**Kick-off: belt-driven linear axis, size 120, 500 mm stroke**

Packaging and assembly plants that build their own gantries and pick-and-place lines want a toothed-belt axis they can bolt in and run for years. Their fitters maintain it, and standstill is at their cost. We plan 2,000 a year at a middle price.

**Performance**
- Stroke 500 mm; 20 kg payload at 5 m/s and 50 m/s²; feed force 1,300 N; repeatable within 0.1 mm.
- Guide loads, each alone and counted at the guide, for 5,000 km: 6,890 N vertical, 5,500 N sideways, 104 Nm roll, 600 Nm pitch or yaw.
- Driven into the end of travel at full feed force, nothing breaks.

**Envelope**
- At most 120 mm wide, 1,150 long, 125 high and 24 kg, without motor.

**Interfaces**
- Customer's motor: up to 42 Nm and 2,000 rpm, on either side of either end. Its kit has an 80 mm spigot, an expanding hub for a 23 mm bore, and four M8 screws: 76 apart along the axis, 27 above and 32 below the shaft.
- Load plates: eight M6 on a 40 by 20 grid with 9 mm centring sleeves; eight M5 in two rows 55 apart, 38 and 58 from the middle.
- Frame: series 8 slot nuts, base rows 40 apart. End brackets: two M8, 80 apart, and two 9 mm sleeves, 40 apart, all 22 above the base.
- Customer's position switches, type 8.

**Surroundings and upkeep**
- Dusty, dry halls, -10 to 60 °C; IP40 once the motor is on. Some sites will blow in sealing air.
- Greased from one side. Belt changed with the axis still bolted down.

We have milling, turning, sheet-metal and finishing shops, and regular suppliers of castings, forgings, extrusions, mouldings, rubber, springs and catalogue machine parts.

## Design

**What 20 kg at 50 m/s² asks of the belt**

I allow 4.4 kg for the slide. Then 24.4 kg x 50 m/s² = 1,220 N, which leaves 80 N of the feed force for friction. Close to the drive end the short strand takes nearly all the feed force. To keep that strand taut when the force reverses I pretension to 1,300 N, so at full pull it reaches 2,600 N. That figure sizes the belt, its anchors and the pulley bearings.

The brief puts the motor at an end, and the sum agrees: riding on the slide, 10 kg of motor and gearbox would need another 500 N, and the feed force is already spent.

**One rail, with the belt above and below it**

Pitch settles the guide. Two ball blocks 120 mm apart turn 600 Nm into 5,000 N each. A size 25 block rated 26.5 kN on a 50 km basis lasts (26.5 / 5)³ x 50 = 7,400 km. A size 20 block, at about 18 kN, would reach only some 2,300 km at that spacing. Two parallel rails would resist roll better, but 104 Nm doesn't need them, and they would have to be aligned.

The rail lies in the channel of an extruded 6063-T6 profile, 116 wide and 76 high. The belt returns through a closed passage below it. The web between is 9 mm thick, which gives each M6 rail screw 1.5 diameters of thread. The 22 mm screws end flush with the passage roof; 25 mm screws would hit the belt teeth, which pass 1.1 mm below.

The slide with its covers is 335 mm long. Stroke, buffers and a little reserve bring the profile to 846 mm, and two 100 mm housings make 1,046.

**A pulley between two motor limits**

At 2,000 rpm, 5 m/s needs 150 mm a turn, or 30 teeth of 5 mm pitch. At 42 Nm, less about 3 Nm of idle torque and 2.5 Nm to speed up the pulleys themselves, the limit is 35 teeth. I take 33: 165 mm a turn, 1,818 rpm, and 1,300 N x 26.26 mm = 34.1 Nm. With idle torque and the pulleys' share, the motor must give about 40 Nm.

The belt is 40 mm wide with round teeth and glass cords. A 50 mm belt would need a return passage 56 mm wide, which would leave less than half a millimetre of wall beside the threads of the housing screws.

Each pulley is turned from 303 stainless with 45 mm journals. The tooth roots are 47 mm across, so the groove cutter clears the journals. The two strands load the drive pulley with 3,900 N, or 1,950 N a bearing. A 16009 bearing of about 16 kN then lasts roughly 90,000 km.

**One housing for four motor positions**

Both housings are the same piece, with a motor face on each flank. They are sawn from a hollow extrusion, then milled, and both bearing seats are bored in one set-up. Two M8 x 110 screws hold each housing. They sit low, which is enough for the drive's push on the buffers because the belt pulls the housing against the profile. They pass between belt and bearings, 1.5 mm under the flange hubs. The cavity between the seats is only 60 mm across, so a thick floor carries the screws' preload.

Three unused bores get snap-in discs. One M8 hole in each motor face leads on to the belt window and is plugged; sealing air enters there.

**Anchoring the belt inside the slide**

Each belt end lies on an aluminium plate with eight tooth grooves: 2,600 / (8 x 40) = 8.1 N per mm of tooth. Plate and belt sit in the mouth of a 304 stainless clamp. Lost-wax casting gives its mouth, lip and screw trough in one shape; only the ribs and holes are machined.

An M8 screw draws each clamp in by up to 5 mm. The screw lies 9.7 mm above the belt's pitch line, so the pull tips the clamp with 25 Nm. Ribs on the clamp, running in grooves of the slide, take that moment. The thread in the slide starts 25 to 30 mm from the screw's head, depending on the take-up, so the screw bends little.

**Closing a slot that the slide must pass**

Bellows would fold to about 100 mm at each end and bring the axis to some 1,250 mm, too long. A steel strip adds no length. It is 0.15 mm thick, lies on two magnetic strips and rises 14 mm through the slide. At a 57.5 mm bend radius it sees 190,000 x 0.15 / 115 = 250 MPa, modest for hard 301.

The strip splits the slide in two. A carrier below it is screwed to the blocks; the slide body above carries the load. In a single piece, the block screws would have to come down through the strip. Fourteen M4 screws from below join the two, and the load face stays free of heads. Four spring pins take yaw: 600 Nm / (4 x 88.9 mm) = 1,690 N each, against 5,600 N in single shear.

Acetal deflectors lift the strip and sprung pressers lay it down. At thousands a year these, the caps and the covers are moulded. Lips beside the slide run 0.5 mm above the profile.

**When the slide is driven into the end**

Two rubber buffers on each housing share 1,300 N. The force passes through ribs in the ABS cover and the cap's web to a 2.5 mm plate of 450 HB steel, which leads it up into the slide body. The plastic is only squeezed; the plate does the bending.

**Building it and changing a belt**

The magnetic strips and the rail go in first, then the slide runs on, still without belt clamps and caps. The belt is threaded through the passage and round the pulleys while the housings are loose. Clamps are closed on the belt ends outside the channel, pushed into the slide and tensioned by belt frequency. Strip, pressers, caps and covers follow.

A belt change reverses this from the top and the ends, so the profile stays bolted down. Thread locker on the tension, plate and housing screws is renewed each time. Two nipples in one flank grease both blocks. The axis has no cables or hoses of its own; switches sit in slots in the profile's shoulders.

**Against the brief**

- Stroke: met, 506 mm between buffers.
- Envelope: met, 1,046 x 120 x 113.4 mm over the centring sleeves, and 21.0 kg.
- Payload and feed force: met on paper for slide and bearings, with the payload's centre up to half a metre above the guide (1,000 N x 0.5 m = 500 Nm of pitch, subject to the guide's load factor below). Not shown for the anchors: the belt makers must give a limit for the 8.1 N per mm of tooth, and the tension screws' fatigue is to be worked out. Missed by the belt: 65 N per mm of width exceeds handbook values for plain glass-cord belts. A special belt that bears 2,600 N in the same 40 mm has to be found with the belt makers and qualified before release.
- Speed: pulley speed met at 1,818 rpm; the guide at 5 m/s is to be tested.
- Repeatability: to be tested.
- Vertical and side load: met by calculation for the blocks, with 3,445 and 2,750 N each, good for 22,700 km or more without a load factor, and for the 5,000 km with one of up to 1.65; the factor for 5 m/s is still to be named, as below. The side load holds only at the guide. At the load face, 69 mm higher, roll limits it to about 1,500 N.
- Pitch and yaw: not shown yet. The blocks' 7,400 km leave out preload and shocks, and a load factor of 1.14 would use up the margin; the guide's supplier must name the factor for 5 m/s. The rail lies against one shoulder only; whether its screws hold it by friction against side load and yaw the other way is to be tested. If it slips, the 0.2 mm gap at the other shoulder must be closed.
- Roll: 52 Nm a block, to be confirmed with the guide's supplier.
- Motor: open, as about 40 of 42 Nm at full acceleration rests on an estimated idle torque, which must be measured, also in the cold; if it is over 5 Nm, the pulley needs fewer teeth. The given mounting faces and slots are all there.
- IP40: to be tested with the motor kit closing the fourth bore. Sealing air: met.
- Temperature: the discs are sized for it; the belt's pretension at -10 and 60 °C is to be worked out, as aluminium grows more than glass cords, and the whole axis is to be tested.
- Driven into the end: to be tested for a push, missed at speed. The buffers stop a push, not a crash: 24.4 kg at 5 m/s carries 305 J, far too much for 3 mm of rubber. Before release each end needs a shock absorber for that energy plus the drive's push, adding at most 52 mm, and its housing a firmer hold on the profile. Over 52 mm the absorber pushes with 305 J / 0.052 m + 1,300 N = 7.2 kN, which at buffer height would pry the joint open above the two low screws.
- Greasing from one side: met. Belt change in place: met where slot nuts hold the profile, its time to be tested; end brackets sit on the housings and must come off first. With them it is missed: the new belt must be drawn in on the tail of the old one, housings left tight, which has to be tried before release, also for a belt that has parted and left no tail in the passage.
- Price: not costed; suppliers' prices for 2,000 a year have to be asked for before release.

Two more points stay open. The housing screws distort the bearing seats by an estimated 13 µm at 12 Nm, so their torque must be kept and the seats measured under it. And the belt can be driven backwards, so upright use needs a motor brake. If the belt parts, that brake holds nothing: upright use also needs a catch that holds the slide itself, and until there is one the axis is released for level use only. The model still has the plain glass-cord belt and the two low screws in each housing, and it lacks the shock absorbers, the firmer hold on the profile and the catch.

design.py (build123d, millimetres) builds the pieces and their assembly, and ends with product, the parts list, where each made piece names the folder of its shop programs. Its other words: bodies: what moves as one, the first standing still; joins: how the copies of a body hold; joints: a tree, each at 0 in the pose drawn; flexible: thin and springy; stops: copies that meet at the end of a range; couples: gears, screws, belts and cables; order: each copy with the way it comes from, and how far; show: about six seconds of the product at work; stands: false if it is held, hung or bolted down; mounted: what a wall, door or bench holds; bends: pressed aside as the other moves; in_place: wound, tied or threaded where it sits; carries: the load of its use; yearly: how many are made in a year; spec: the ratings, loads, sizes and flows of such a product; tools: tool points with their payload. Part 1 of 2:

FILE: design.py
"""Toothed belt axis, size 120, with a recirculating ball guide and 500 mm of stroke.

x runs along the profile, y across it, z up from the base. Heights (_Z) count from the base.
The pieces of the slide are drawn at their working height; those of its ends point to +x.
"""
import math

from build123d import *


# ---- Threads and seats
PITCH = {4: 0.7, 5: 0.8, 6: 1, 8: 1.25}
CORE = {4: 3.3, 5: 4.2, 6: 5, 8: 6.8}
CLEAR = {4: 4.5, 6: 6.6, 8: 9}
DRILL_POINT = 140
LEAD = 0.5  # lead-in chamfer of holes, bores and spigots
SEAT_D, SEAT_DEPTH = 9, 2.1  # H7 seat of a centring sleeve ZBH-9
SLEEVE_D, SLEEVE_BORE, SLEEVE_L, SLEEVE_EDGE = 8.98, 6.4, 4, 0.4

# ---- Profile
PROFILE_L, PROFILE_W, PROFILE_H = 846, 116, 76
PROFILE_TOP_W, SHOULDER_Z = 95, 54
MOUTH_W, LIP_Z = 56, 72  # opening under the cover strip
CHANNEL_W, CHANNEL_Z = 64, 30
PASSAGE_W, PASSAGE_Z = 46, (15.5, 22.5)  # way of the returning belt
NUT_SLOT = [(4.1, 0), (4.1, 4.5), (10, 4.5), (10, 7.5), (5.2, 12.3)]  # half width and depth of a series 8 groove; its nuts roll in from the front
SIDE_SLOT_Z = 19.5
BASE_SLOT_PITCH = 40
SENSOR_SLOT = [(2.6, 0), (2.6, 1.3), (3.25, 1.7), (3.25, 4.8)]  # half width and depth of a slot for type 8 switches
SENSOR_SLOTS_AT = (5.7, 15.2)  # down the shoulder from its top edge
CHAMBERS = [  # hollows of one half
    [(35.5, 33), (53.5, 33), (53.5, 52), (49, 55.5), (40.5, 73), (35.5, 73)],
    [(32.5, 2.5), (45.5, 2.5), (45.5, 11), (43, 14), (43, 28), (35, 28), (35, 20), (38, 16), (38, 9), (32.5, 6.5)],
]
BASE_CHAMBER_W, BASE_CHAMBER_Z = 15, (2.5, 12.5)
PORT_THREAD, PORT_BOSS_D = 23, 12.5
MAGNET_W, MAGNET_T, MAGNET_Y = 5, 1.5, 32.5

# ---- Ball guide, size 25
RAIL_L, RAIL_W, RAIL_H, RAIL_WAIST = 842, 23, 22, 16.6
RAIL_Z, RAIL_BED_W = 31.5, 32
RAIL_SCREW_L = 22  # 1.5 diameters of thread in the web over the belt passage
SHOULDER_H, SHOULDER_PLAY = 3, 0.2  # rail and blocks lie between shoulders, pushed against one
RAIL_PITCH, RAIL_HOLES = 60, 14
RAIL_HOLE_D, RAIL_SINK_D, RAIL_SINK = 7, 11, 9
GUIDE_H, GUIDE_GAP = 40, 5.5
BLOCK_L, BLOCK_STEEL_L, BLOCK_W = 84, 58, 48
BLOCK_HOLE_PITCH, BLOCK_THREAD = 35, 8
BLOCK_X = 60

# ---- Belt, round teeth HTD 5M
BELT_PITCH, BELT_W = 5, 40
BELT_BACK, BELT_LAND = 1.17, 0.57  # outside and inside the pitch line
BELT_TOOTH_R, BELT_TOOTH_H = 1.49, 2.06
PRETENSION, FEED_FORCE = 1300, 1300  # N; near the drive end the short strand takes nearly all the feed force, and stays taut

# ---- Pulley housing, drawn about its shaft, the joint face toward -x
HOUSING_L, HOUSING_W, HOUSING_H = 100, 120, 91
CROWN_X, CROWN_END_Z, HOUSING_EDGE, JOINT_EDGE = 7, 83.5, 0.8, 0.4
SHAFT_Z = 45
RECESS_D, RECESS_DEPTH = 80, 3.1  # H7 spigot of the motor kit
RELIEF_D, RELIEF_W = 81.6, 1  # at its floor; takes the bead of a cover disc, with room for it to grow
CAVITY_D = 60  # between the bearing seats; its floor carries the preload of the housing screws
SEAT_FIT, END_PLAY = 0.02, 0.1  # bearing seats in the upper half of H7; each outer ring clear of its shoulder
MOTOR_HOLE_X, MOTOR_HOLE_Z, MOTOR_THREAD = 38, (13, 72), 14
AIR_WAY_D, AIR_WAY_L = 4, 40  # sealing air, into the belt window
FOOT_HOLE_Y, FOOT_SEAT_Y, FOOT_Z, FOOT_THREAD = 40, 20, 22, 12
TIE_Y, TIE_Z, TIE_SINK_D, TIE_SINK, TIE_L = 31, 13.5, 14, 8.4, 110
WINDOW_W, WINDOW_Z, WINDOW_R, WINDOW_DEPTH = 52, (15.5, 73.5), 6.5, 46
DOWEL_D, DOWEL_L, DOWEL_Y, DOWEL_Z, DOWEL_IN, DOWEL_PLAY = 5, 16, 51, 5, 9, 0.1
STRIP_SLOT_W, STRIP_SLOT_H, STRIP_SLOT_DEPTH, STRIP_SAW_D = 92, 1.5, 10, 32
STRIP_SCREW_IN, STRIP_SCREW_Y = 5, 32
STRIP_SCREW_L, DOG_D, DOG_L, STRIP_THREAD, STRIP_SPARE = 10, 4, 3, 12, 2  # the hole ends in the slot and leaves its floor whole
BUFFER_D, BUFFER_H, BUFFER_TIP_D, BUFFER_Y, BUFFER_Z = 7, 3, 5.6, 24, 83
BUFFER_STEM_D, BUFFER_STEM_L, BUFFER_FIT = 5, 6, 0.4

# ---- Pulley and its bearings 16009-2RS
TEETH = 33
SHAFT_D, SHAFT_L, SHAFT_FIT = 45, 112, 0.01  # journals ground to k5
HUB_BORE_D = 23  # H7, for the coupling's expanding hub
HUB_BORE_L, SHAFT_BORE_D = 30, 16
TOOTHED_W = 42
GROOVE_DEPTH, GROOVE_R, GROOVE_FLANK, GROOVE_TIP_R = 2.16, 1.55, 6, 0.45  # HTD 5M: round root, flanks at 6 degrees, round tips
FLANGE_D, FLANGE_T, FLANGE_BEVEL, FLANGE_HUB_D, FLANGE_BORE = 58, 2, 2, 52, 45.05
BEARING_D, BEARING_W, BEARING_Y = 75, 10, 38.5
BEARING_LANDS, BALL_D, BALLS = (55.5, 64.5), 6.35, 15
SEAL_T, SEAL_IN = 0.9, 0.3
SHIM_D, SHIM_T = 60, 0.5  # DIN 988
CIRCLIP_T, CIRCLIP_B, CIRCLIP_LUG, CIRCLIP_HOLE, CIRCLIP_GAP = 2.5, 6.6, 7.8, 3, 10  # DIN 472
CIRCLIP_GROOVE_D, CIRCLIP_GROOVE_W = 78, 2.65  # with 4.5 of full bore or more beyond it
DISC_D, DISC_RIM_H = 79.2, 2.4  # stays clear of the recess's wall, and flat, in a hot housing
DISC_WALL = (1.8, 0.8)  # in the middle, and at the rim where it gives
DISC_RIM_W, DISC_BEAD_D, DISC_BEAD_Z, DISC_GATE_D = 0.6, 80.9, 0.6, 2.4  # the bead still catches in frost

# ---- Slide body
SLIDE_X = -130
SLIDE_L, SLIDE_W, SLIDE_Z, SLIDE_EDGE = 317, 96, (78.5, 110.5), 0.8
PAD_W, PAD_Z = 67, 111.5
TUNNEL_W, ROOF_Z, ROOF_R = 70, 93, 0.5  # way of the cover strip
SKIRT_W, JOINT_Z = 87.4, 84.5  # recess for the carrier
LOAD_PITCH, LOAD_THREAD = (40, 20), 11.5
SMALL_HOLE_X, SMALL_HOLE_Y, SMALL_THREAD = (38, 58), 27.5, 10
VANE_HOLE_X, VANE_HOLE_Z, VANE_THREAD = 70, 88, 7
NIPPLE_X, NIPPLE_Z, NIPPLE_AF, NIPPLE_H, NIPPLE_THREAD = 24, 105.8, 7, 3, 6  # funnel nipple DIN 3405 A M6
PLUG_HOLE_D, PLUG_Z = 4.3, 81.5
GREASE_D, PLUG_L, PLUG_IN, PLUG_THREAD = 2.5, 8, 0.7, 5.5
ORING_BORE, ORING_CORD, ORING_SEAT_D, ORING_SEAT_DEPTH = 3, 1, 5.3, 0.8
WIPER_L, WIPER_W, WIPER_H, WIPER_REBATE = 316, 1.6, 2.5, 0.5

# ---- Block carrier
CARRIER_L = 256
NECK_W, WING_Z, CARRIER_Z, FORK_Z = 54, 77, 89, 81
CARRIER_PLAY = 0.4  # a side, in the slide body
JOINT_Y, JOINT_PITCH, JOINT_SCREWS, JOINT_SCREW_L, JOINT_SINK_D, JOINT_SINK = 38.7, 32, 7, 12, 7.5, 4.2
SPRING_PIN_D, SPRING_PIN_L, SPRING_PIN_WALL, SPRING_PIN_CHAMFER, SPRING_PIN_SLOT = 4, 16, 0.8, 0.75, 0.48  # ISO 8752
PIN_X, PIN_IN = 80, 9  # four of them take the yaw moment, their slots in its line
BLOCK_SCREW_L, BLOCK_SINK_D, BLOCK_GRIP = 16, 11, 9
FORK_X, FORK_W, FORK_R, FORK_LEAD = 89, 41.6, 3.2, 1  # root, width, corners and mouth of the fork that guides a belt clamp
WAY_W, WAY_Z, WAY_CUTTER_D, WAY_ROOT = 47, (75, 78), 16, 5  # grooves in the fork for the clamp's ribs
TENSION_Z, TENSION_L = 81, 50  # M8
TENSION_FREE, TENSION_THREAD = 13, 27  # the thread begins deep in the carrier, so that the screw bends little when the clamp tips
TAKE_UP = 5  # of each clamp; of these 10 mm the pretension takes 4

# ---- Belt clamp and toothed plate
CLAMP_L, CLAMP_Z, CLAMP_BACK, CLAMP_GAP = 55, (54.5, 88), 10, 1  # drawn right in, it is still that gap from the ball block
CLAMP_TOP = [(4, 88), (35, 75.5), (55, 74.5)]  # falls away under the strip
CLAMP_EDGE, CLAMP_LEAD, CAST_R = 2, 3, 0.5  # the lead enters the fork, and clears its corners
RIB_W, RIB_END_X, RIB_PLAY, RIB_NOSE, RIB_TAPER = 46, 25, 0.08, 1.4, 4  # the nose is that thick, and grows 1 in 4 a side
JAW_Z, LIP_TOP_Z, TROUGH_W, HEAD_SEAT_X = 63.2, 68, 14, -2
PLATE_TEETH, PLATE_T, PLATE_GROOVE_R, PLATE_GROOVE_DEPTH, PLATE_GAP = 8, 7, 1.5, 2.2, 0.5
PLATE_CHANNEL_W, PLATE_CHANNEL_DEPTH, PLATE_RECESS_D, PLATE_RECESS_DEPTH, PLATE_SCREW_L = 8, 1, 6.5, 1.5, 10

# ---- Cover strip and what guides it
STRIP_W, STRIP_IN = 68, 9
STRIP_T = 0.15
TAPE_L, TAPE_W, TAPE_T = 200, STRIP_W, 0.25  # on the roof, where the strip bows up
STRIP_LIFT, CREST_X, RAMP_L = 14, 103, 55
STRIP_CLAMP_L, STRIP_CLAMP_W, STRIP_CLAMP_T, STRIP_CLAMP_R = 72, 8, 1, 1.5
GUIDE_WALL, DRAFT, ROOT_R = 2, 1, 0.5
DEFLECTOR_W, DEFLECTOR_X, DEFLECTOR_RIB_Y = 68.6, (72, 139), 29
RUNNER_GAP, DEFLECTOR_LEAD = 48, (4, 1.2)  # the belt clamp and its key pass between two runners; the strip's end rides up the lead
FENCE_X, FENCE_T, FENCE_H = 132, 1.6, 1.3  # keep the strip's edges off the tunnel's walls
PEG_D, PEG_L, PEG_X, PEG_Y, PEG_FIT = 4, 6, 82, 28, 0.1  # longer than the room under the roof
PRESSER_W, PRESSER_X = 67.6, (-12, 4)  # from the slide's end
EAR_X = (-5, -0.5)  # ears close the gaps beside the strip
TONGUE_W, TONGUE_Z, TONGUE_PLAY = 16, 96, 0.25
SPRING_D, SPRING_WIRE, SPRING_COILS, SPRING_FREE = 6.5, 0.7, 7, 18
SPRING_X, SPRING_Y, SPRING_Z, SPRING_SEAT_W, SPRING_SEAT_DEPTH = -7.5, 20, 79.5, 7, 1.5
SPRING_RAMP, SPRING_CUTTER_D = (4.5, 3.6), 6  # length and rise of the seat's mouth, which takes the free spring
BOSS_FIT, BOSS_GRIP, BOSS_TIP_D, BOSS_BORE, BOSS_H, BOSS_PAD_D = 0.08, 1.5, 4.4, 2.2, 7, 7.5  # grips the spring's end coil

# ---- End cap and blue cover, from the slide's end
CAP_Z, CAP_EDGE_X, CAP_BULGE, CAP_CORNER_R, CAP_BLEND = (78, 110.5), 4.5, 7.5, 1, 0.8
CAP_WALL, CAP_FRONT_X, CAP_WEB_Z = 1.7, 4.2, (79.3, 109.8)  # behind the cover
CAP_SCREW_Y, CAP_SCREW_Z, CAP_SCREW_L = 20, 102, 12  # their heads clear the cover's arch
PILOT_D, PILOT_Y, PILOT_L, PILOT_FIT, PILOT_PLAY = 3, 11.5, 3, 0.1, 0.3  # the cap's pins hold the stop plate and enter the slide body
STOP_W, STOP_Z, STOP_FOOT_W, STOP_FOOT_Z, STOP_NOTCH_Z, STOP_R = 50.4, (79.6, 107.4), 60, 84.4, 98, 1
COVER_W, COVER_Z, COVER_EDGE_X, COVER_BULGE, COVER_WALL, COVER_PLAY = 68, (77.3, 111.5), 6, 9, 1.5, 0.2
COVER_BLEND, NOTCH_W, NOTCH_DEPTH = 1.5, 5, 1
HOOK_Y, HOOK_Z, HOOK_W, HOOK_T, BARB, BARB_L, HOOK_LEAD = 28, 88.5, 7, 1.1, 0.6, 2.2, 1  # clear of the tunnel's roof when the cover cocks
COVER_RIB_Z, COVER_RIB_T = 80.2, 1
COVER_RIBS = [(10, 106), (19.8, 92), (22.2, 92), (24.6, 92), (27, 84.4), (29.4, 84.4)]  # y and top; close behind a buffer

# ---- Sizes that follow from the others
PITCH_R = TEETH * BELT_PITCH / (2 * math.pi)
TIP_R = PITCH_R - BELT_LAND
PULLEY_X = (PROFILE_L + HOUSING_L) / 2
BELT_BACK_Z = SHAFT_Z + PITCH_R + BELT_BACK
BELT_LAND_Z = SHAFT_Z + TIP_R
BLOCK_Z = RAIL_Z + GUIDE_H
CLAMP_X = BLOCK_X + BLOCK_L / 2 + CLAMP_GAP + TAKE_UP
LUG_X = FORK_X + TAKE_UP - CLAMP_X  # in the clamp
PLATE_L = PLATE_TEETH * BELT_PITCH
PLATE_X = CLAMP_BACK + PLATE_GAP + PLATE_L / 2  # in the clamp
BELT_END_X = CLAMP_X + CLAMP_BACK + PLATE_GAP
DEFLECTOR_Z = PROFILE_H + STRIP_LIFT - GUIDE_WALL
BEARING_SHOULDER_Y, CIRCLIP_Y = BEARING_Y - END_PLAY, BEARING_Y + BEARING_W + SHIM_T
WIPER_Y = (SKIRT_W + WIPER_W) / 2
STOP_T = CAP_FRONT_X - CAP_WALL
RAMP_ANGLE = math.degrees(2 * math.atan(STRIP_LIFT / RAMP_L))
RAMP_R = RAMP_L / 2 / math.sin(math.radians(RAMP_ANGLE))
COVER_R = ((COVER_Z[1] - COVER_Z[0]) ** 2 / 4 + (COVER_BULGE - COVER_EDGE_X) ** 2) / (2 * (COVER_BULGE - COVER_EDGE_X))
SPRING_L = ROOF_Z + SPRING_SEAT_DEPTH - SPRING_Z
RAIL_HOLE_X = [(k - (RAIL_HOLES - 1) / 2) * RAIL_PITCH for k in range(RAIL_HOLES)]
SIDES = (1, -1)
BLOCK_HOLES = [(i * BLOCK_HOLE_PITCH / 2, j * BLOCK_HOLE_PITCH / 2) for i in SIDES for j in SIDES]
BLOCK_SCREWS = [(end * BLOCK_X + x, y) for end in SIDES for x, y in BLOCK_HOLES]
JOINT_HOLES = [((k - JOINT_SCREWS // 2) * JOINT_PITCH, side * JOINT_Y) for side in SIDES for k in range(JOINT_SCREWS)]
PIN_HOLES = [(end * PIN_X, side * JOINT_Y) for side in SIDES for end in SIDES]
LOAD_HOLES = [((k - 1.5) * LOAD_PITCH[0], side * LOAD_PITCH[1] / 2) for side in SIDES for k in range(4)]
SMALL_HOLES = [(end * x, side * SMALL_HOLE_Y) for side in SIDES for end in SIDES for x in SMALL_HOLE_X]
MOTOR_HOLES = [(end * MOTOR_HOLE_X, z - SHAFT_Z) for end in SIDES for z in MOTOR_HOLE_Z]

X, Y, Z = Vector(1, 0, 0), Vector(0, 1, 0), Vector(0, 0, 1)
UP = (Align.CENTER, Align.CENTER, Align.MIN)
DOWN = (Align.CENTER, Align.CENTER, Align.MAX)


def facing(at, way):
    """The place of a hole or screw whose mouth or head looks that way."""
    return Plane(origin=at, z_dir=way).location


def turned(outline):
    """A body of revolution about z from (radius, z) corners."""
    with BuildPart() as body:
        with BuildSketch(Plane.XZ):
            Polygon(*outline, align=None)
        revolve(axis=Axis.Z)
    return body.part


def point_length(d):
    return d / 2 / math.tan(math.radians(DRILL_POINT / 2))


def drill_depth(m, thread, spare=3):
    return thread + spare * PITCH[m]


def drilled(d, depth, lead=0):
    """The room of a blind hole, down from z = 0."""
    mouth = [(d / 2 + lead, 0), (d / 2, -lead)] if lead else [(d / 2, 0)]
    return turned([(0, 0), *mouth, (d / 2, -depth), (0, -depth - point_length(d))])


def tapped(m, thread, spare=3):
    """The room of a blind tapped hole with its countersink, drilled spare pitches deeper."""
    r, depth = CORE[m] / 2, drill_depth(m, thread, spare)
    return turned([(0, 0), (m / 2 + 0.2, 0), (m / 2, -0.2), (m / 2, -thread), (r, -thread), (r, -depth), (0, -depth - point_length(2 * r))])


def reamed(d, depth):
    """The room of a blind reamed hole with its lead-in."""
    r = d / 2 - 0.1
    return turned([(0, 0), (d / 2 + 0.3, 0), (d / 2, -0.3), (d / 2, -depth), (r, -depth), (r, -depth - 1), (0, -depth - 1 - point_length(2 * r))])


def sleeve_seat():
    return turned([(0, 0), (SEAT_D / 2 + 0.3, 0), (SEAT_D / 2, -0.3), (SEAT_D / 2, -SEAT_DEPTH), (0, -SEAT_DEPTH)])


def both_halves(half):
    """The corners of an outline that is symmetric about its first coordinate's zero."""
    return half + [(-u, v) for u, v in reversed(half)]


def slot_outline(half):
    """A slot that opens upward at the origin."""
    return both_halves([(half[0][0], 1)] + [(w, -depth) for w, depth in half[1:]])[::-1]


# ---------------------------------------------------------------- fixed body


def profile_section(stock=0):
    """stock: left in the rail's seat for milling."""
    seat, ridge = (RAIL_W + SHOULDER_PLAY) / 2 - stock, RAIL_Z + SHOULDER_H
    run, fall = (PROFILE_W - PROFILE_TOP_W) / 2, PROFILE_H - SHOULDER_Z
    shoulder = Location((PROFILE_TOP_W / 2, PROFILE_H), -math.degrees(math.atan2(fall, run)))
    with BuildSketch() as section:
        Polygon((0, 0), (PROFILE_W / 2, 0), (PROFILE_W / 2, SHOULDER_Z), (PROFILE_TOP_W / 2, PROFILE_H), (MOUTH_W / 2, PROFILE_H),
                (MOUTH_W / 2, LIP_Z), (CHANNEL_W / 2, LIP_Z - 1), (CHANNEL_W / 2, CHANNEL_Z + 3), (CHANNEL_W / 2 - 3, CHANNEL_Z),
                (RAIL_BED_W / 2 + 1, CHANNEL_Z), (RAIL_BED_W / 2, ridge), (seat, ridge), (seat, RAIL_Z + stock), (0, RAIL_Z + stock), align=None)
        with Locations(Location((BASE_SLOT_PITCH / 2, 0), 180), Location((PROFILE_W / 2, SIDE_SLOT_Z), -90)):
            Polygon(*slot_outline(NUT_SLOT), align=None, mode=Mode.SUBTRACT)
        with Locations(*[shoulder * Pos(s, 0) for s in SENSOR_SLOTS_AT]):
            Polygon(*slot_outline(SENSOR_SLOT), align=None, mode=Mode.SUBTRACT)
        with Locations((TIE_Y, TIE_Z)):  # the wall of the screw port stands into the base slot, on the side that a nut doesn't roll over
            Circle(PORT_BOSS_D / 2)
        fillet([v for v in section.vertices() if v.X > 0 and abs(v.X - seat) > 0.01], 0.4)
        with Locations((MAGNET_Y, PROFILE_H)):
            Rectangle(MAGNET_W + 0.2, 2 * MAGNET_T, mode=Mode.SUBTRACT)
        for chamber in CHAMBERS:
            with BuildSketch(mode=Mode.SUBTRACT) as hollow:
                Polygon(*chamber, align=None)
                fillet(hollow.vertices(), 1.2)
        with Locations((TIE_Y, TIE_Z)):  # screw port
            Circle(CORE[8] / 2, mode=Mode.SUBTRACT)
        mirror(about=Plane.YZ)
        for width, (low, high) in (PASSAGE_W, PASSAGE_Z), (BASE_CHAMBER_W, BASE_CHAMBER_Z):
            with Locations((0, (low + high) / 2)):
                RectangleRounded(width, high - low, 1.5, mode=Mode.SUBTRACT)
    return section.sketch


def make_profile():
    with BuildPart() as profile:
        extrude(Plane.YZ * profile_section(), PROFILE_L / 2, both=True)
        with Locations(*[(x, 0, RAIL_Z) for x in RAIL_HOLE_X]):
            Cylinder(3, RAIL_Z - PASSAGE_Z[1], align=DOWN, mode=Mode.SUBTRACT)
        with Locations(*[facing((end * PROFILE_L / 2, side * TIE_Y, TIE_Z), end * X) for end in SIDES for side in SIDES]):
            add(tapped(8, PORT_THREAD), mode=Mode.SUBTRACT)
        with Locations(*[facing((end * PROFILE_L / 2, side * DOWEL_Y, DOWEL_Z), end * X) for end in SIDES for side in SIDES]):
            add(drilled(DOWEL_D + DOWEL_PLAY, DOWEL_L - DOWEL_IN + 1, 0.3), mode=Mode.SUBTRACT)
    return profile.part


def housing_section(stock=0):
    """stock: left on the joint face for milling."""
    half, base, top, end = HOUSING_L / 2, -SHAFT_Z, HOUSING_H - SHAFT_Z, CROWN_END_Z - SHAFT_Z
    with BuildSketch() as section:
        with BuildLine():
            Polyline((half, end), (half, base), (-half - stock, base), (-half - stock, top - JOINT_EDGE - stock), (JOINT_EDGE - half, top), (CROWN_X, top))
            TangentArc((CROWN_X, top), (half, end), tangent=(1, 0))
        make_face()
        chamfer(section.vertices().group_by(Axis.X)[-1], HOUSING_EDGE)
    return section.sketch


def strip_saw_path():
    """Where the middle of the slitting saw runs: its x, and its y at either end."""
    r = STRIP_SAW_D / 2
    return -HOUSING_L / 2 + STRIP_SLOT_DEPTH - r, STRIP_SLOT_W / 2 - math.sqrt(r**2 - (r - STRIP_SLOT_DEPTH) ** 2)


def make_pulley_housing():
    half, flank, bore = HOUSING_L / 2, HOUSING_W / 2, (BEARING_D + SEAT_FIT) / 2
    groove, floor = CIRCLIP_Y, flank - RECESS_DEPTH
    seat = [(CAVITY_D / 2, BEARING_SHOULDER_Y), (bore, BEARING_SHOULDER_Y),
            (bore, groove), (CIRCLIP_GROOVE_D / 2, groove), (CIRCLIP_GROOVE_D / 2, groove + CIRCLIP_GROOVE_W), (bore, groove + CIRCLIP_GROOVE_W),
            (bore, floor - LEAD), (bore + LEAD, floor), (RELIEF_D / 2, floor), (RELIEF_D / 2, floor + RELIEF_W), (RECESS_D / 2, floor + RELIEF_W),
            (RECESS_D / 2, flank - LEAD), (RECESS_D / 2 + LEAD, flank), (0, flank)]
    saw_x, saw_y = strip_saw_path()
    with BuildPart() as housing:
        extrude(Plane.XZ * housing_section(), flank, both=True)
        # cavity for the pulley, with a bearing seat, a circlip groove and a motor face at each side
        add(turned([(r, -z) for r, z in reversed(seat)] + seat), rotation=(90, 0, 0), mode=Mode.SUBTRACT)
        with Locations(*[facing((x, side * flank, z), side * Y) for side in SIDES for x, z in MOTOR_HOLES]):
            add(tapped(8, MOTOR_THREAD), mode=Mode.SUBTRACT)
        with Locations(*[facing((-MOTOR_HOLE_X, side * flank, MOTOR_HOLE_Z[1] - SHAFT_Z), side * Y) for side in SIDES]):
            add(drilled(AIR_WAY_D, AIR_WAY_L), mode=Mode.SUBTRACT)
        # joint face: belt window, dowels, buffers, slot and screws for the strip
        with BuildSketch(Plane.YZ.offset(-half)):
            with Locations((0, sum(WINDOW_Z) / 2 - SHAFT_Z)):
                RectangleRounded(WINDOW_W, WINDOW_Z[1] - WINDOW_Z[0], WINDOW_R)
        extrude(amount=WINDOW_DEPTH, mode=Mode.SUBTRACT)
        with Locations(*[facing((-half, side * DOWEL_Y, DOWEL_Z - SHAFT_Z), -X) for side in SIDES]):
            add(reamed(DOWEL_D, DOWEL_IN + 1), mode=Mode.SUBTRACT)
        with Locations(*[facing((-half, side * BUFFER_Y, BUFFER_Z - SHAFT_Z), -X) for side in SIDES]):
            add(drilled(BUFFER_STEM_D, BUFFER_STEM_L + 1, 0.3), mode=Mode.SUBTRACT)
        with BuildSketch(Plane.XY.offset(PROFILE_H - SHAFT_Z)):
            with Locations((saw_x, 0)):
                SlotCenterToCenter(2 * saw_y, STRIP_SAW_D, rotation=90)
        extrude(amount=STRIP_SLOT_H, mode=Mode.SUBTRACT)
        with Locations(*[(STRIP_SCREW_IN - half, side * STRIP_SCREW_Y, HOUSING_H - SHAFT_Z) for side in SIDES]):
            add(tapped(6, STRIP_THREAD, STRIP_SPARE), mode=Mode.SUBTRACT)
        # end face: housing screws, and threads and seats for a foot mount
        with Locations(*[facing((half, side * TIE_Y, TIE_Z - SHAFT_Z), X) for side in SIDES]):
            CounterBoreHole(CLEAR[8] / 2, TIE_SINK_D / 2, TIE_SINK, HOUSING_L)
        with Locations(*[facing((half, side * FOOT_HOLE_Y, FOOT_Z - SHAFT_Z), X) for side in SIDES]):
            add(tapped(8, FOOT_THREAD), mode=Mode.SUBTRACT)
        with Locations(*[facing((half, side * FOOT_SEAT_Y, FOOT_Z - SHAFT_Z), X) for side in SIDES]):
            add(sleeve_seat(), mode=Mode.SUBTRACT)
    return housing.part


def groove_centres():
    """Of the groove that lies along +x: the centre of its root arc, and that of the tip arc on its +y side."""
    root, flank = Vector(TIP_R - GROOVE_DEPTH + GROOVE_R, 0), math.radians(GROOVE_FLANK)
    along, start = Vector(math.cos(flank), math.sin(flank)), root + Vector(-math.sin(flank), math.cos(flank)) * (GROOVE_R + GROOVE_TIP_R)
    reach = math.sqrt(start.dot(along) ** 2 + (TIP_R - GROOVE_TIP_R) ** 2 - start.length**2) - start.dot(along)
    return root, start + along * reach


def groove_section():
    root, tip = groove_centres()
    across = Vector(0, 1).rotate(Axis.Z, GROOVE_FLANK)
    foot, shoulder, land = root + across * GROOVE_R, tip - across * GROOVE_TIP_R, tip.normalized() * TIP_R
    with BuildSketch() as groove:
        with BuildLine():
            RadiusArc((TIP_R - GROOVE_DEPTH, 0), foot, GROOVE_R)
            Line(foot, shoulder)
            RadiusArc(shoulder, land, -GROOVE_TIP_R)
            Polyline(land, (TIP_R + 1, land.Y), (TIP_R + 1, 0))
            mirror(about=Plane.XZ)
        make_face()
    return groove.sketch


def make_pulley():
    end, journal, hub = SHAFT_L / 2, (SHAFT_D + SHAFT_FIT) / 2, HUB_BORE_D / 2
    half = [(TIP_R, TOOTHED_W / 2), (journal, TOOTHED_W / 2), (journal, end - LEAD), (journal - LEAD, end),
            (hub + LEAD, end), (hub, end - LEAD), (hub, end - HUB_BORE_L), (SHAFT_BORE_D / 2, end - HUB_BORE_L)]
    groove = groove_section()
    with BuildPart() as pulley:
        add(turned(half + [(r, -z) for r, z in reversed(half)]))
        with BuildSketch():
            with Locations(*[Rot(Z=(k + 0.5) * 360 / TEETH) for k in range(TEETH)]):
                add(groove)
        extrude(amount=TOOTHED_W / 2, both=True, mode=Mode.SUBTRACT)
    return pulley.part


def make_pulley_flange():
    bore, hub, length = FLANGE_BORE / 2, FLANGE_HUB_D / 2, BEARING_Y - TOOTHED_W / 2
    with BuildPart() as flange:
        with BuildSketch(Plane.XZ):  # the rim is bevelled to lead the belt in
            Polygon((bore + LEAD, 0), (FLANGE_D / 2 - FLANGE_BEVEL, 0), (FLANGE_D / 2, LEAD), (FLANGE_D / 2, FLANGE_T), (hub, FLANGE_T), (hub, length - LEAD),
                    (hub - LEAD, length), (bore + LEAD, length), (bore, length - LEAD), (bore, LEAD), align=None)
        revolve(axis=Axis.Z)
    return flange.part


def make_cover_disc():
    r, bead = DISC_D / 2, DISC_BEAD_D / 2
    middle, rim = (DISC_RIM_H - wall for wall in DISC_WALL)
    with BuildPart() as disc:
        with BuildSketch(Plane.XZ) as section:  # the bead leads in, and snaps into the recess's relief; the pad in the middle is the gate
            Polygon((0, 0), (DISC_GATE_D / 2, 0), (DISC_GATE_D / 2, middle), (r - DISC_RIM_W, rim), (r - DISC_RIM_W, 0), (r, 0), (bead, DISC_BEAD_Z),
                    (bead, RELIEF_W - 0.15), (r, RELIEF_W), (r, DISC_RIM_H), (0, DISC_RIM_H), align=None)
            fillet([v for v in section.vertices() if v.X < r - 0.1 and 0.1 < v.Y < DISC_RIM_H - 0.1], ROOT_R)
        revolve(axis=Axis.Z)
    return disc.part


def make_strip_clamp():
    with BuildPart() as clamp:
        with BuildSketch():
            RectangleRounded(STRIP_CLAMP_W, STRIP_CLAMP_L, STRIP_CLAMP_R)
        extrude(amount=STRIP_CLAMP_T)
    return clamp.part


def ramp(level, x0, x1, shift=0):
    """The line that lies level above the strip's underside, from x0 to x1 off the slide's middle; x counts from shift."""
    turn = math.radians(RAMP_ANGLE)
    over, under = RAMP_R - STRIP_T / 2 + level, RAMP_R + STRIP_T / 2 - level
    top, foot, bend = PROFILE_H + STRIP_LIFT + level, CREST_X + RAMP_L, CREST_X + over * math.sin(turn)

    def at(x):
        if x <= bend:
            return x - shift, top - over + math.sqrt(over**2 - max(x - CREST_X, 0) ** 2)
        return x - shift, PROFILE_H + level + under - math.sqrt(under**2 - max(foot - x, 0) ** 2)

    knots = [x0, *[x for x in (CREST_X, bend, foot) if x0 < x < x1], x1]
    return [Edge.make_three_point_arc(at(a), at((a + b) / 2), at(b)) if CREST_X <= a < foot else Edge.make_line(at(a), at(b)) for a, b in zip(knots, knots[1:])]


def band(low, high, x0, x1, shift=0):
    """The side view of a layer that follows the strip."""
    lower, upper = ramp(low, x0, x1, shift), ramp(high, x0, x1, shift)
    ends = [Edge.make_line(lower[0] @ 0, upper[0] @ 0), Edge.make_line(lower[-1] @ 1, upper[-1] @ 1)]
    return Face(Wire(lower + upper + ends))


def make_cover_strip():
    reach = PROFILE_L / 2 + STRIP_IN
    with BuildPart() as strip:
        for end in SIDES:
            extrude(Plane((0, 0, 0), end * X, -end * Y) * band(0, STRIP_T, 0, reach - end * SLIDE_X), STRIP_W / 2, both=True)
    return strip.part


# ---------------------------------------------------------------- slide


def slide_section(stock=0):
    """stock: left on the pad and on the joint faces for milling."""
    (low, high), flank, step = SLIDE_Z, SLIDE_W / 2, PAD_Z - SLIDE_Z[1]
    rebate = SKIRT_W / 2 + WIPER_W
    with BuildSketch() as section:
        Polygon(*both_halves([
            (TUNNEL_W / 2, ROOF_Z), (TUNNEL_W / 2, JOINT_Z - stock), (SKIRT_W / 2, JOINT_Z - stock),
            (SKIRT_W / 2, low + WIPER_REBATE), (rebate, low + WIPER_REBATE), (rebate, low),
            (flank - 0.4, low), (flank, low + 0.4), (flank, high - SLIDE_EDGE), (flank - SLIDE_EDGE, high), (PAD_W / 2 + step, high), (PAD_W / 2 - stock, PAD_Z + stock)]), align=None)
        fillet([v for v in section.vertices() if abs(v.Y - ROOF_Z) < 0.01], ROOF_R)
    return section.sketch


def spring_seat():
    """The room in the tunnel's roof for a presser spring, from the slide's end; its mouth ramps the spring down."""
    run, rise = SPRING_RAMP
    with BuildPart() as seat:
        with BuildSketch():
            SlotCenterToCenter(-2 * SPRING_X, SPRING_SEAT_W)
        extrude(amount=SPRING_SEAT_DEPTH)
        with BuildSketch(Plane.XY.offset(SPRING_SEAT_DEPTH)):
            with Locations((SPRING_CUTTER_D / 2 - run, 0)):
                SlotOverall(SPRING_SEAT_W, SPRING_CUTTER_D, rotation=90)
        extrude(amount=2 * math.hypot(run, rise), dir=(run, 0, rise))
    return seat.part


def make_slide_body():
    end_x, flank = SLIDE_L / 2, SLIDE_W / 2
    with BuildPart() as body:
        extrude(Plane.YZ * slide_section(), end_x, both=True)
        # load face
        with Locations(*[(x, y, PAD_Z) for x, y in LOAD_HOLES]):
            add(sleeve_seat(), mode=Mode.SUBTRACT)
            with Locations((0, 0, -SEAT_DEPTH)):
                add(tapped(6, LOAD_THREAD - SEAT_DEPTH), mode=Mode.SUBTRACT)
        with Locations(*[(x, y, PAD_Z) for x, y in SMALL_HOLES]):
            add(tapped(5, SMALL_THREAD), mode=Mode.SUBTRACT)
        # underside: pins and screws of the carrier, grease ways, spring seats
        with Locations(*[facing((x, y, JOINT_Z), -Z) for x, y in PIN_HOLES]):
            add(drilled(SPRING_PIN_D, PIN_IN + 1, 0.3), mode=Mode.SUBTRACT)
        with Locations(*[facing((x, y, JOINT_Z), -Z) for x, y in JOINT_HOLES]):
            add(tapped(4, JOINT_SCREW_L - 1), mode=Mode.SUBTRACT)
        with Locations(*[facing((end * NIPPLE_X, -JOINT_Y, JOINT_Z), -Z) for end in SIDES]):
            add(drilled(GREASE_D, NIPPLE_Z - JOINT_Z), mode=Mode.SUBTRACT)
            Cylinder(ORING_SEAT_D / 2, ORING_SEAT_DEPTH, align=DOWN, mode=Mode.SUBTRACT)
        with Locations(*[Rot(Z=turn) * Pos(end_x, side * SPRING_Y, ROOF_Z) for turn in (0, 180) for side in SIDES]):
            add(spring_seat(), mode=Mode.SUBTRACT)
        # flanks: switch vane on either side, nipples and plugs on the near one
        with Locations(*[facing((end * VANE_HOLE_X, side * flank, VANE_HOLE_Z), side * Y) for end in SIDES for side in SIDES]):
            add(tapped(5, VANE_THREAD), mode=Mode.SUBTRACT)
        with Locations(*[facing((end * NIPPLE_X, -flank, NIPPLE_Z), -Y) for end in SIDES]):
            add(tapped(6, NIPPLE_THREAD + 2), mode=Mode.SUBTRACT)
        with Locations(*[facing((end * NIPPLE_X, -flank, PLUG_Z), -Y) for end in SIDES]):
            Cylinder(PLUG_HOLE_D / 2, flank - SKIRT_W / 2, align=DOWN, mode=Mode.SUBTRACT)
        # ends: pilots and screws of the caps
        with Locations(*[facing((end * end_x, side * PILOT_Y, CAP_SCREW_Z), end * X) for end in SIDES for side in SIDES]):
            add(drilled(PILOT_D + PILOT_PLAY, PILOT_L + 1, 0.3), mode=Mode.SUBTRACT)
        with Locations(*[facing((end * end_x, side * CAP_SCREW_Y, CAP_SCREW_Z), end * X) for end in SIDES for side in SIDES]):
            add(tapped(4, CAP_SCREW_L - 2), mode=Mode.SUBTRACT)
    return body.part


def carrier_section(stock=0):
    """stock: left on the block seat and on the joint faces for milling."""
    wing, spigot = SKIRT_W / 2 - CARRIER_PLAY, TUNNEL_W / 2 - CARRIER_PLAY
    seat, lip = (BLOCK_W + SHOULDER_PLAY) / 2 - stock, BLOCK_Z - SHOULDER_H
    with BuildSketch() as section:
        Polygon(*both_halves([
            (seat, BLOCK_Z - stock), (seat, lip), (NECK_W / 2, lip), (NECK_W / 2, WING_Z), (wing, WING_Z), (wing, JOINT_Z + stock),
            (spigot, JOINT_Z + stock), (spigot, CARRIER_Z - 1), (spigot - 1, CARRIER_Z)]), align=None)
        fillet([v for v in section.vertices() if abs(v.Y - WING_Z) < 0.01], 0.6)
    return section.sketch


def make_block_carrier():
    end_x, fork, wing = CARRIER_L / 2, FORK_W / 2, SKIRT_W / 2 - CARRIER_PLAY
    with BuildPart() as carrier:
        extrude(Plane.YZ * carrier_section(), end_x, both=True)
        # each end steps down twice, for the bridge and the ribs of a deflector
        for x, z in (DEFLECTOR_X[0] - LEAD, DEFLECTOR_Z), (CREST_X, FORK_Z):
            with Locations(*[(end * (x + end_x / 2), 0, z) for end in SIDES]):
                Box(end_x, SKIRT_W, CARRIER_Z - z, align=UP, mode=Mode.SUBTRACT)
        # a fork at each end guides the belt clamp; its grooves keep the clamp from tipping on its screw
        with BuildSketch(Plane.XY.offset(BLOCK_Z)) as forks:
            Polygon((FORK_X, -fork), (end_x - FORK_LEAD, -fork), (end_x, -fork - FORK_LEAD), (end_x, fork + FORK_LEAD), (end_x - FORK_LEAD, fork), (FORK_X, fork), align=None)
            fillet(forks.vertices().group_by(Axis.X)[0], FORK_R)
            mirror(about=Plane.YZ)
        extrude(amount=CARRIER_Z - BLOCK_Z, dir=Z, mode=Mode.SUBTRACT)
        with BuildSketch(Plane.XY.offset(WAY_Z[0])):
            with Locations(*[(end * (FORK_X + WAY_ROOT + end_x / 2), side * (WAY_W - WAY_CUTTER_D) / 2) for end in SIDES for side in SIDES]):
                SlotCenterToCenter(end_x, WAY_CUTTER_D)
        extrude(amount=WAY_Z[1] - WAY_Z[0], mode=Mode.SUBTRACT)
        with Locations(*[(x, y, JOINT_Z) for x, y in PIN_HOLES]):
            Hole(SPRING_PIN_D / 2, JOINT_Z - WING_Z)
        with Locations(*[facing((end * FORK_X, 0, TENSION_Z), end * X) for end in SIDES]):
            add(drilled(CLEAR[8], TENSION_FREE, LEAD), mode=Mode.SUBTRACT)
            add(tapped(8, TENSION_FREE + TENSION_THREAD), mode=Mode.SUBTRACT)
        with Locations(*[(x, y, CARRIER_Z) for x, y in BLOCK_SCREWS]):
            CounterBoreHole(CLEAR[6] / 2, BLOCK_SINK_D / 2, CARRIER_Z - BLOCK_Z - BLOCK_GRIP)
        with Locations(*[facing((x, y, WING_Z), -Z) for x, y in JOINT_HOLES]):
            CounterBoreHole(CLEAR[4] / 2, JOINT_SINK_D / 2, JOINT_SINK)
        with Locations(*[(end * PEG_X, side * PEG_Y, DEFLECTOR_Z) for end in SIDES for side in SIDES]):
            add(drilled(PEG_D, PEG_L + 1, 0.3), mode=Mode.SUBTRACT)
        # grease: down into the wing, across to the middle, down to the block
        with Locations(*[(end * NIPPLE_X, -JOINT_Y, JOINT_Z) for end in SIDES]):
            add(drilled(GREASE_D, JOINT_Z - PLUG_Z), mode=Mode.SUBTRACT)
        with Locations(*[facing((end * NIPPLE_X, -wing, PLUG_Z), -Y) for end in SIDES]):
            add(drilled(CORE[4], wing + 0.5), mode=Mode.SUBTRACT)
            add(tapped(4, PLUG_THREAD), mode=Mode.SUBTRACT)
        with Locations(*[facing((end * NIPPLE_X, 0, BLOCK_Z), -Z) for end in SIDES]):
            add(drilled(GREASE_D, PLUG_Z - BLOCK_Z), mode=Mode.SUBTRACT)
            Cylinder(ORING_SEAT_D / 2, ORING_SEAT_DEPTH, align=DOWN, mode=Mode.SUBTRACT)
    return carrier.part


def clamp_casting(stock=0):
    """stock: left on both faces of the ribs for milling."""
    (low, high), lip, flank = CLAMP_Z, PLATE_X + PLATE_L / 2, BELT_W / 2
    nose, rib = LUG_X + CLAMP_LEAD, (WAY_Z[1] - WAY_Z[0] - RIB_PLAY) / 2 + stock
    with BuildPart() as casting:
        with BuildSketch(Plane.XZ) as side:  # the lug for the tension screw reaches in over the ball block
            Polygon((1, low), (CLAMP_L - CLAMP_EDGE, low), (CLAMP_L, low + CLAMP_EDGE), *reversed(CLAMP_TOP),
                    (LUG_X, high), (LUG_X, BELT_BACK_Z), (0, BELT_BACK_Z), (0, low + 1), align=None)
            fillet(side.vertices().sort_by_distance((0, BELT_BACK_Z))[0], CAST_R)
            with BuildSketch(mode=Mode.SUBTRACT) as mouth:  # its lip takes the belt's pull from the toothed plate
                Polygon((CLAMP_BACK, JAW_Z), (lip, JAW_Z), (lip, LIP_TOP_Z), (CLAMP_L + 1, LIP_TOP_Z), (CLAMP_L + 1, BELT_BACK_Z), (CLAMP_BACK, BELT_BACK_Z), align=None)
                fillet(mouth.vertices().filter_by_position(Axis.X, 0, CLAMP_L), CAST_R)
            fillet(side.vertices().sort_by_distance((CLAMP_L, BELT_BACK_Z))[0], CAST_R)
        extrude(amount=flank, both=True)
        with BuildSketch(Plane.XZ):
            with Locations((nose, sum(WAY_Z) / 2)):
                half = [(0, RIB_NOSE / 2), (RIB_TAPER * (rib - RIB_NOSE / 2), rib), (RIB_END_X - nose, rib)]
                Polygon(*[(x, -z) for x, z in half], *reversed(half), align=None)
        extrude(amount=RIB_W / 2, both=True)
        with BuildSketch(Plane.XY.offset(low)):  # one bevel leads lug and ribs in
            lead = RIB_W / 2 - flank + CLAMP_LEAD
            with Locations(*[(LUG_X, side * RIB_W / 2) for side in SIDES]):
                RegularPolygon(lead, 4)
        extrude(amount=high - low, mode=Mode.SUBTRACT)
        add(clamp_trough(), mode=Mode.SUBTRACT)
    return casting.part


def clamp_trough(length=CLAMP_L - HEAD_SEAT_X):
    """The room for the tension screw's head and its key."""
    with BuildPart() as trough:
        with BuildSketch(Plane.YZ.offset(HEAD_SEAT_X)):
            with Locations((0, TENSION_Z + TROUGH_W / 2)):
                SlotCenterToCenter(TROUGH_W, TROUGH_W, rotation=90)
        extrude(amount=length)
        fillet(trough.edges().group_by(Axis.X)[0], CAST_R)
    return trough.part


def make_belt_clamp():
    with BuildPart() as clamp:
        add(clamp_casting())
        with Locations(facing((LUG_X, 0, TENSION_Z), -X)):
            Cylinder(CLEAR[8] / 2, HEAD_SEAT_X - LUG_X, align=DOWN, mode=Mode.SUBTRACT)
        with Locations((PLATE_X, 0, CLAMP_Z[0])):
            Cylinder(3, LIP_TOP_Z - CLAMP_Z[0], align=UP, mode=Mode.SUBTRACT)
    return clamp.part


def plate_section():
    with BuildSketch() as section:
        Rectangle(PLATE_L, PLATE_T, align=(Align.CENTER, Align.MAX))
        with GridLocations(BELT_PITCH, 1, PLATE_TEETH, 1):
            SlotOverall(2 * PLATE_GROOVE_DEPTH, 2 * PLATE_GROOVE_R, rotation=90, mode=Mode.SUBTRACT)
        fillet(section.vertices().group_by(Axis.Y)[-1], 0.4)
    return section.sketch


def make_toothed_plate():
    with BuildPart() as plate:
        extrude(Plane.XZ * plate_section(), BELT_W / 2, both=True)
        with Locations((0, 0, -PLATE_T)):
            Box(PLATE_L, PLATE_CHANNEL_W, PLATE_CHANNEL_DEPTH, align=UP, mode=Mode.SUBTRACT)
            Cylinder(PLATE_RECESS_D / 2, PLATE_RECESS_DEPTH, align=UP, mode=Mode.SUBTRACT)
    return plate.part


def under_ramp(level, x0, x1, width, shift=0):
    """All that lies between the base and a line that follows the strip."""
    line = ramp(level, x0, x1, shift)
    a, b = line[0] @ 0, line[-1] @ 1
    side = Face(Wire(line + list(Wire.make_polygon([b, (b.X, 0), (a.X, 0), a], close=False).edges())))
    with BuildPart() as room:
        extrude(Plane.XZ * side, width / 2, both=True)
    return room.part


def make_strip_deflector():
    (x0, x1), (run, rise), top = DEFLECTOR_X, DEFLECTOR_LEAD, PROFILE_H + STRIP_LIFT
    rib, edge, peg = (CREST_X + 1, CARRIER_L / 2), DEFLECTOR_W / 2, (PEG_D + PEG_FIT) / 2
    with BuildPart() as deflector:
        with BuildSketch(Plane.XY.offset(FORK_Z)):  # two ribs stand on the carrier's fork
            with Locations(*[(sum(rib) / 2, side * DEFLECTOR_RIB_Y) for side in SIDES]):
                Rectangle(rib[1] - rib[0], 0.7 * GUIDE_WALL)
        extrude(amount=STRIP_LIFT, taper=-DRAFT / 2)
        add(under_ramp(-GUIDE_WALL / 2, x0, x1, DEFLECTOR_W), mode=Mode.INTERSECT)
        with BuildPart():  # bridge and runners
            with BuildSketch(Plane.XY.offset(PROFILE_H)) as plan:
                half = [(x0, edge), (FENCE_X, edge), (FENCE_X, edge + FENCE_T), (x1, edge + FENCE_T), (x1, RUNNER_GAP / 2), (FORK_X - 1, RUNNER_GAP / 2)]
                Polygon(*[(x, -y) for x, y in half], *reversed(half), align=None)
                fillet(plan.vertices().group_by(Axis.X)[1], GUIDE_WALL)
            extrude(amount=STRIP_LIFT + 1)
            extrude(Plane.XZ * band(-GUIDE_WALL, 0, x0 - 1, x1 + 1), DEFLECTOR_W, both=True, mode=Mode.INTERSECT)
        with BuildPart():  # fences
            with Locations(*[((FENCE_X + x1) / 2, side * (edge + FENCE_T / 2), PROFILE_H) for side in SIDES]):
                Box(x1 - FENCE_X, FENCE_T, STRIP_LIFT, align=UP)
            extrude(Plane.XZ * band(-GUIDE_WALL / 2, FENCE_H, x0, x1 + 1), DEFLECTOR_W, both=True, mode=Mode.INTERSECT)
        with BuildSketch(Plane.XZ):
            Polygon((x0, top - rise), (x0 + run, top), (x0, top), align=None)
        extrude(amount=edge, both=True, mode=Mode.SUBTRACT)
        with Locations(*[(PEG_X, side * PEG_Y, DEFLECTOR_Z) for side in SIDES]):
            add(turned([(0, 1), (peg, 1), (peg, LEAD - PEG_L), (peg - LEAD, -PEG_L), (1, -PEG_L), (0.85, 0), (0, 0)]))
    return deflector.part

def make_strip_presser():
    end = SLIDE_L / 2
    x0, x1 = end + PRESSER_X[0], end + PRESSER_X[1]
    grip = (SPRING_D + BOSS_FIT) / 2 - SPRING_WIRE
    with BuildPart() as presser:
        with BuildSketch(Plane.XY.offset(PROFILE_H)):  # the tongue slides between the slide's end and the cap
            with Locations((TONGUE_PLAY, 0)):
                Rectangle(GUIDE_WALL, TONGUE_W, align=(Align.MIN, Align.CENTER))
        extrude(amount=TONGUE_Z - PROFILE_H, taper=DRAFT * 0.6)
        with Locations(*[(SPRING_X, side * SPRING_Y, SPRING_Z) for side in SIDES]):
            Cylinder(BOSS_PAD_D / 2, SPRING_Z - PROFILE_H, align=DOWN)
            add(turned([(BOSS_BORE / 2, 0), (grip, 0), (grip, BOSS_GRIP), (BOSS_TIP_D / 2, BOSS_H), (BOSS_BORE / 2 + 0.15, BOSS_H)]))
        add(under_ramp(GUIDE_WALL / 2, x0, x1, PRESSER_W, end), mode=Mode.SUBTRACT)
        with BuildPart():  # the sole
            with BuildSketch(Plane.XY.offset(PROFILE_H - 1)):
                for (a, b), width in (PRESSER_X, PRESSER_W), (EAR_X, SKIRT_W - 2 * CARRIER_PLAY):
                    with Locations(((a + b) / 2, 0)):
                        Rectangle(b - a, width)
            extrude(amount=STRIP_LIFT)
            extrude(Plane.XZ * band(STRIP_T, STRIP_T + GUIDE_WALL, x0 - 1, x1 + 1, end), SKIRT_W, both=True, mode=Mode.INTERSECT)
    return presser.part


def make_presser_spring():
    with BuildPart() as spring:
        Cylinder(SPRING_D / 2, SPRING_L, align=UP)
        Cylinder(SPRING_D / 2 - SPRING_WIRE, SPRING_L, align=UP, mode=Mode.SUBTRACT)
    return spring.part


def bulge(edge, middle, heights, width, wall=0):
    """All that lies behind an arched front, or behind the inside of its wall."""
    low, high = heights
    r = ((high - low) ** 2 / 4 + (middle - edge) ** 2) / (2 * (middle - edge))
    with BuildPart() as room:
        with Locations((middle - r, 0, (low + high) / 2)):
            Cylinder(r - wall, width, rotation=(90, 0, 0))
    return room.part


def drafted(x, depth, y, z, r=0, draft=DRAFT):
    """A block from x along the pull, that narrows by the draft."""
    with BuildPart() as block:
        with BuildSketch(Plane.YZ.offset(x)) as outline:
            with Locations((sum(y) / 2, sum(z) / 2)):
                Rectangle(abs(y[1] - y[0]), z[1] - z[0])
            if r:
                fillet(outline.vertices(), r)
        extrude(amount=abs(depth), dir=X * math.copysign(1, depth), taper=draft)
    return block.part


def cap_hollow():
    """The room in the back of the end cap, for the stop plate and round the catches."""
    recess, (low, high) = COVER_W / 2 + COVER_PLAY, CAP_Z
    with BuildPart() as hollow:
        for side in SIDES:
            add(drafted(0, CAP_BULGE, (side * (recess + CAP_WALL), side * (SLIDE_W / 2 - CAP_WALL)), (low + CAP_WALL, high - CAP_WALL)))
        add(bulge(CAP_EDGE_X, CAP_BULGE, CAP_Z, SLIDE_W, CAP_WALL), mode=Mode.INTERSECT)
        add(drafted(0, STOP_T, (-recess, recess), (low - 1, CAP_WEB_Z[1] - CAP_WALL)))
        fillet(hollow.edges().filter_by(lambda edge: edge.center().X > 0.1), ROOT_R)
        for side in SIDES:
            catch = HOOK_Y + 0.1
            add(drafted(0, CAP_FRONT_X, (side * catch, side * (catch + CAP_WALL)), (HOOK_Z - HOOK_W / 2, HOOK_Z + HOOK_W / 2), draft=-DRAFT), mode=Mode.SUBTRACT)
    return hollow.part


def make_end_cap():
    recess, pilot = COVER_W / 2 + COVER_PLAY, (PILOT_D + PILOT_FIT) / 2
    with BuildPart() as cap:
        add(drafted(0, CAP_BULGE + 1, (-SLIDE_W / 2, SLIDE_W / 2), CAP_Z, CAP_CORNER_R))
        add(bulge(CAP_EDGE_X, CAP_BULGE, CAP_Z, SLIDE_W + 2), mode=Mode.INTERSECT)
        fillet(cap.faces().sort_by(Axis.X)[-1].edges(), CAP_BLEND)
        # the middle is set back for the blue cover, and open below for the presser
        add(drafted(CAP_FRONT_X, COVER_BULGE, (-recess, recess), COVER_Z, draft=-DRAFT), mode=Mode.SUBTRACT)
        for heights in (CAP_WEB_Z[1], PAD_Z), (PROFILE_H, CAP_WEB_Z[0]):
            add(drafted(CAP_FRONT_X, -CAP_FRONT_X, (-recess, recess), heights), mode=Mode.SUBTRACT)
        add(cap_hollow(), mode=Mode.SUBTRACT)
        for side in SIDES:
            with Locations(facing((0, side * CAP_SCREW_Y, CAP_SCREW_Z), X)):
                Cone(CLEAR[4] / 2, CLEAR[4] / 2 + 0.08, CAP_FRONT_X, align=UP, mode=Mode.SUBTRACT)
            with Locations(facing((0, side * PILOT_Y, CAP_SCREW_Z), X)):
                add(turned([(0, -PILOT_L), (pilot - LEAD, -PILOT_L), (pilot, 2 * LEAD - PILOT_L), (pilot, STOP_T), (0, STOP_T)]))
            window = (side * (HOOK_Y - HOOK_T - 2 * BARB), side * (HOOK_Y + 0.15))
            add(drafted(0, CAP_FRONT_X, window, (HOOK_Z - HOOK_W / 2 - 0.3, HOOK_Z + HOOK_W / 2 + 0.3), draft=-DRAFT), mode=Mode.SUBTRACT)
    return cap.part


def stop_outline():
    """The stop plate as seen along the axis: it leads a buffer's force from its feet up into the slide body."""
    (low, high), notch = STOP_Z, TONGUE_W / 2 + 0.4
    with BuildSketch() as outline:
        Polygon(*both_halves([(notch, STOP_NOTCH_Z), (notch, low), (STOP_FOOT_W / 2, low), (STOP_FOOT_W / 2, STOP_FOOT_Z), (STOP_W / 2, STOP_FOOT_Z), (STOP_W / 2, high)]), align=None)
        fillet(outline.vertices(), STOP_R)
        for y, d in (CAP_SCREW_Y, CLEAR[4]), (PILOT_Y, PILOT_D):
            with Locations(*[(side * y, CAP_SCREW_Z) for side in SIDES]):
                Circle(d / 2, mode=Mode.SUBTRACT)
    return outline.sketch


def make_stop_plate():
    with BuildPart() as plate:
        extrude(stop_outline(), STOP_T, dir=Z)
    return plate.part


def cover_hollow():
    """The room behind the blue cover's front and under its top."""
    back, top = -BARB_L - 1, COVER_Z[1] - COVER_WALL
    with BuildPart() as hollow:
        with BuildSketch(Plane.XZ) as side:
            Polygon((back, PROFILE_H), (COVER_BULGE, PROFILE_H), (COVER_BULGE, top - 0.1), (back, top + 0.1), align=None)
            with Locations((COVER_BULGE - COVER_R, sum(COVER_Z) / 2)):
                Circle(COVER_R - COVER_WALL, mode=Mode.INTERSECT)
            fillet(side.vertices().filter_by_position(Axis.X, 0, COVER_BULGE).sort_by(Axis.Y)[-1], ROOT_R)
        extrude(amount=COVER_W, both=True)
    return hollow.part


def make_blue_cover():
    root, inner = COVER_BULGE - COVER_WALL / 2 - 0.4, HOOK_Y - HOOK_T
    with BuildPart() as cover:
        add(drafted(0, COVER_BULGE + 1, (-COVER_W / 2, COVER_W / 2), COVER_Z))
        add(bulge(COVER_EDGE_X, COVER_BULGE, COVER_Z, COVER_W), mode=Mode.INTERSECT)
        fillet(cover.faces().sort_by(Axis.X)[-1].edges().sort_by(Axis.Z)[-1], COVER_BLEND)
        add(cover_hollow(), mode=Mode.SUBTRACT)
        with Locations((0, 0, COVER_Z[1])):  # notch for a screwdriver
            Box(2 * NOTCH_DEPTH, NOTCH_W, 2 * COVER_WALL, mode=Mode.SUBTRACT)
        with BuildPart():
            for side in SIDES:
                for y, top in COVER_RIBS:
                    add(drafted(CAP_FRONT_X, COVER_BULGE, (side * y - COVER_RIB_T / 2, side * y + COVER_RIB_T / 2), (COVER_RIB_Z, top), draft=-DRAFT))
                with BuildSketch(Plane.XY.offset(HOOK_Z)):  # snap hook; the back of its barb slopes, so that it lets go when prised
                    Polygon(*[(x, side * y) for x, y in [(root, inner - 0.15), (root, HOOK_Y), (0, HOOK_Y), (-BARB, HOOK_Y + BARB),
                                                         (-BARB - 0.25, HOOK_Y + BARB), (-BARB_L, HOOK_Y - 0.3), (-BARB_L, inner)]], align=None)
                extrude(amount=HOOK_W / 2, both=True)
            with BuildSketch(Plane.XZ):  # the hooks' tips are bevelled above and below
                with Locations(*[(-BARB_L, HOOK_Z + side * HOOK_W / 2) for side in SIDES]):
                    RegularPolygon(HOOK_LEAD, 4)
            extrude(amount=COVER_W / 2, both=True, mode=Mode.SUBTRACT)
            add(bulge(COVER_EDGE_X, COVER_BULGE, COVER_Z, COVER_W, COVER_WALL / 2), mode=Mode.INTERSECT)
        back = cover.faces().filter_by(GeomType.CYLINDER).filter_by(lambda face: face.inner_wires())[0]
        fillet([edge for wire in back.inner_wires() for edge in wire.edges() if edge.length > HOOK_W / 2], ROOT_R)  # roots of ribs and hooks
    return cover.part


def wiper_section():
    with BuildSketch() as section:
        Rectangle(WIPER_W, WIPER_H, align=(Align.CENTER, Align.MAX))
        fillet(section.vertices().group_by(Axis.Y)[0], 0.6)
    return section.sketch


def make_side_wiper():
    with BuildPart() as wiper:
        extrude(Plane.YZ * wiper_section(), WIPER_L / 2, both=True)
    return wiper.part


def make_centring_sleeve():
    with BuildPart() as sleeve:
        Cylinder(SLEEVE_D / 2, SLEEVE_L, align=UP)
        chamfer(sleeve.edges().filter_by(GeomType.CIRCLE), SLEEVE_EDGE)
        Hole(SLEEVE_BORE / 2)
    return sleeve.part


# ---------------------------------------------------------------- bought parts


def rail_bar(length, play=0):
    w, waist, h = RAIL_W / 2 + play, RAIL_WAIST / 2 + play, RAIL_H
    with BuildPart() as bar:
        with BuildSketch(Plane.YZ):
            Polygon(*both_halves([(w, -play), (w, 0.45 * h), (waist, 0.58 * h), (waist, 0.68 * h), (w, 0.8 * h), (w, 0.95 * h + play), (w - 0.05 * h, h + play)]), align=None)
        extrude(amount=length / 2, both=True)
    return bar.part


def make_rail():
    with BuildPart() as rail:
        add(rail_bar(RAIL_L))
        with Locations(*[(x, 0, RAIL_H) for x in RAIL_HOLE_X]):
            CounterBoreHole(RAIL_HOLE_D / 2, RAIL_SINK_D / 2, RAIL_SINK)
    return rail.part
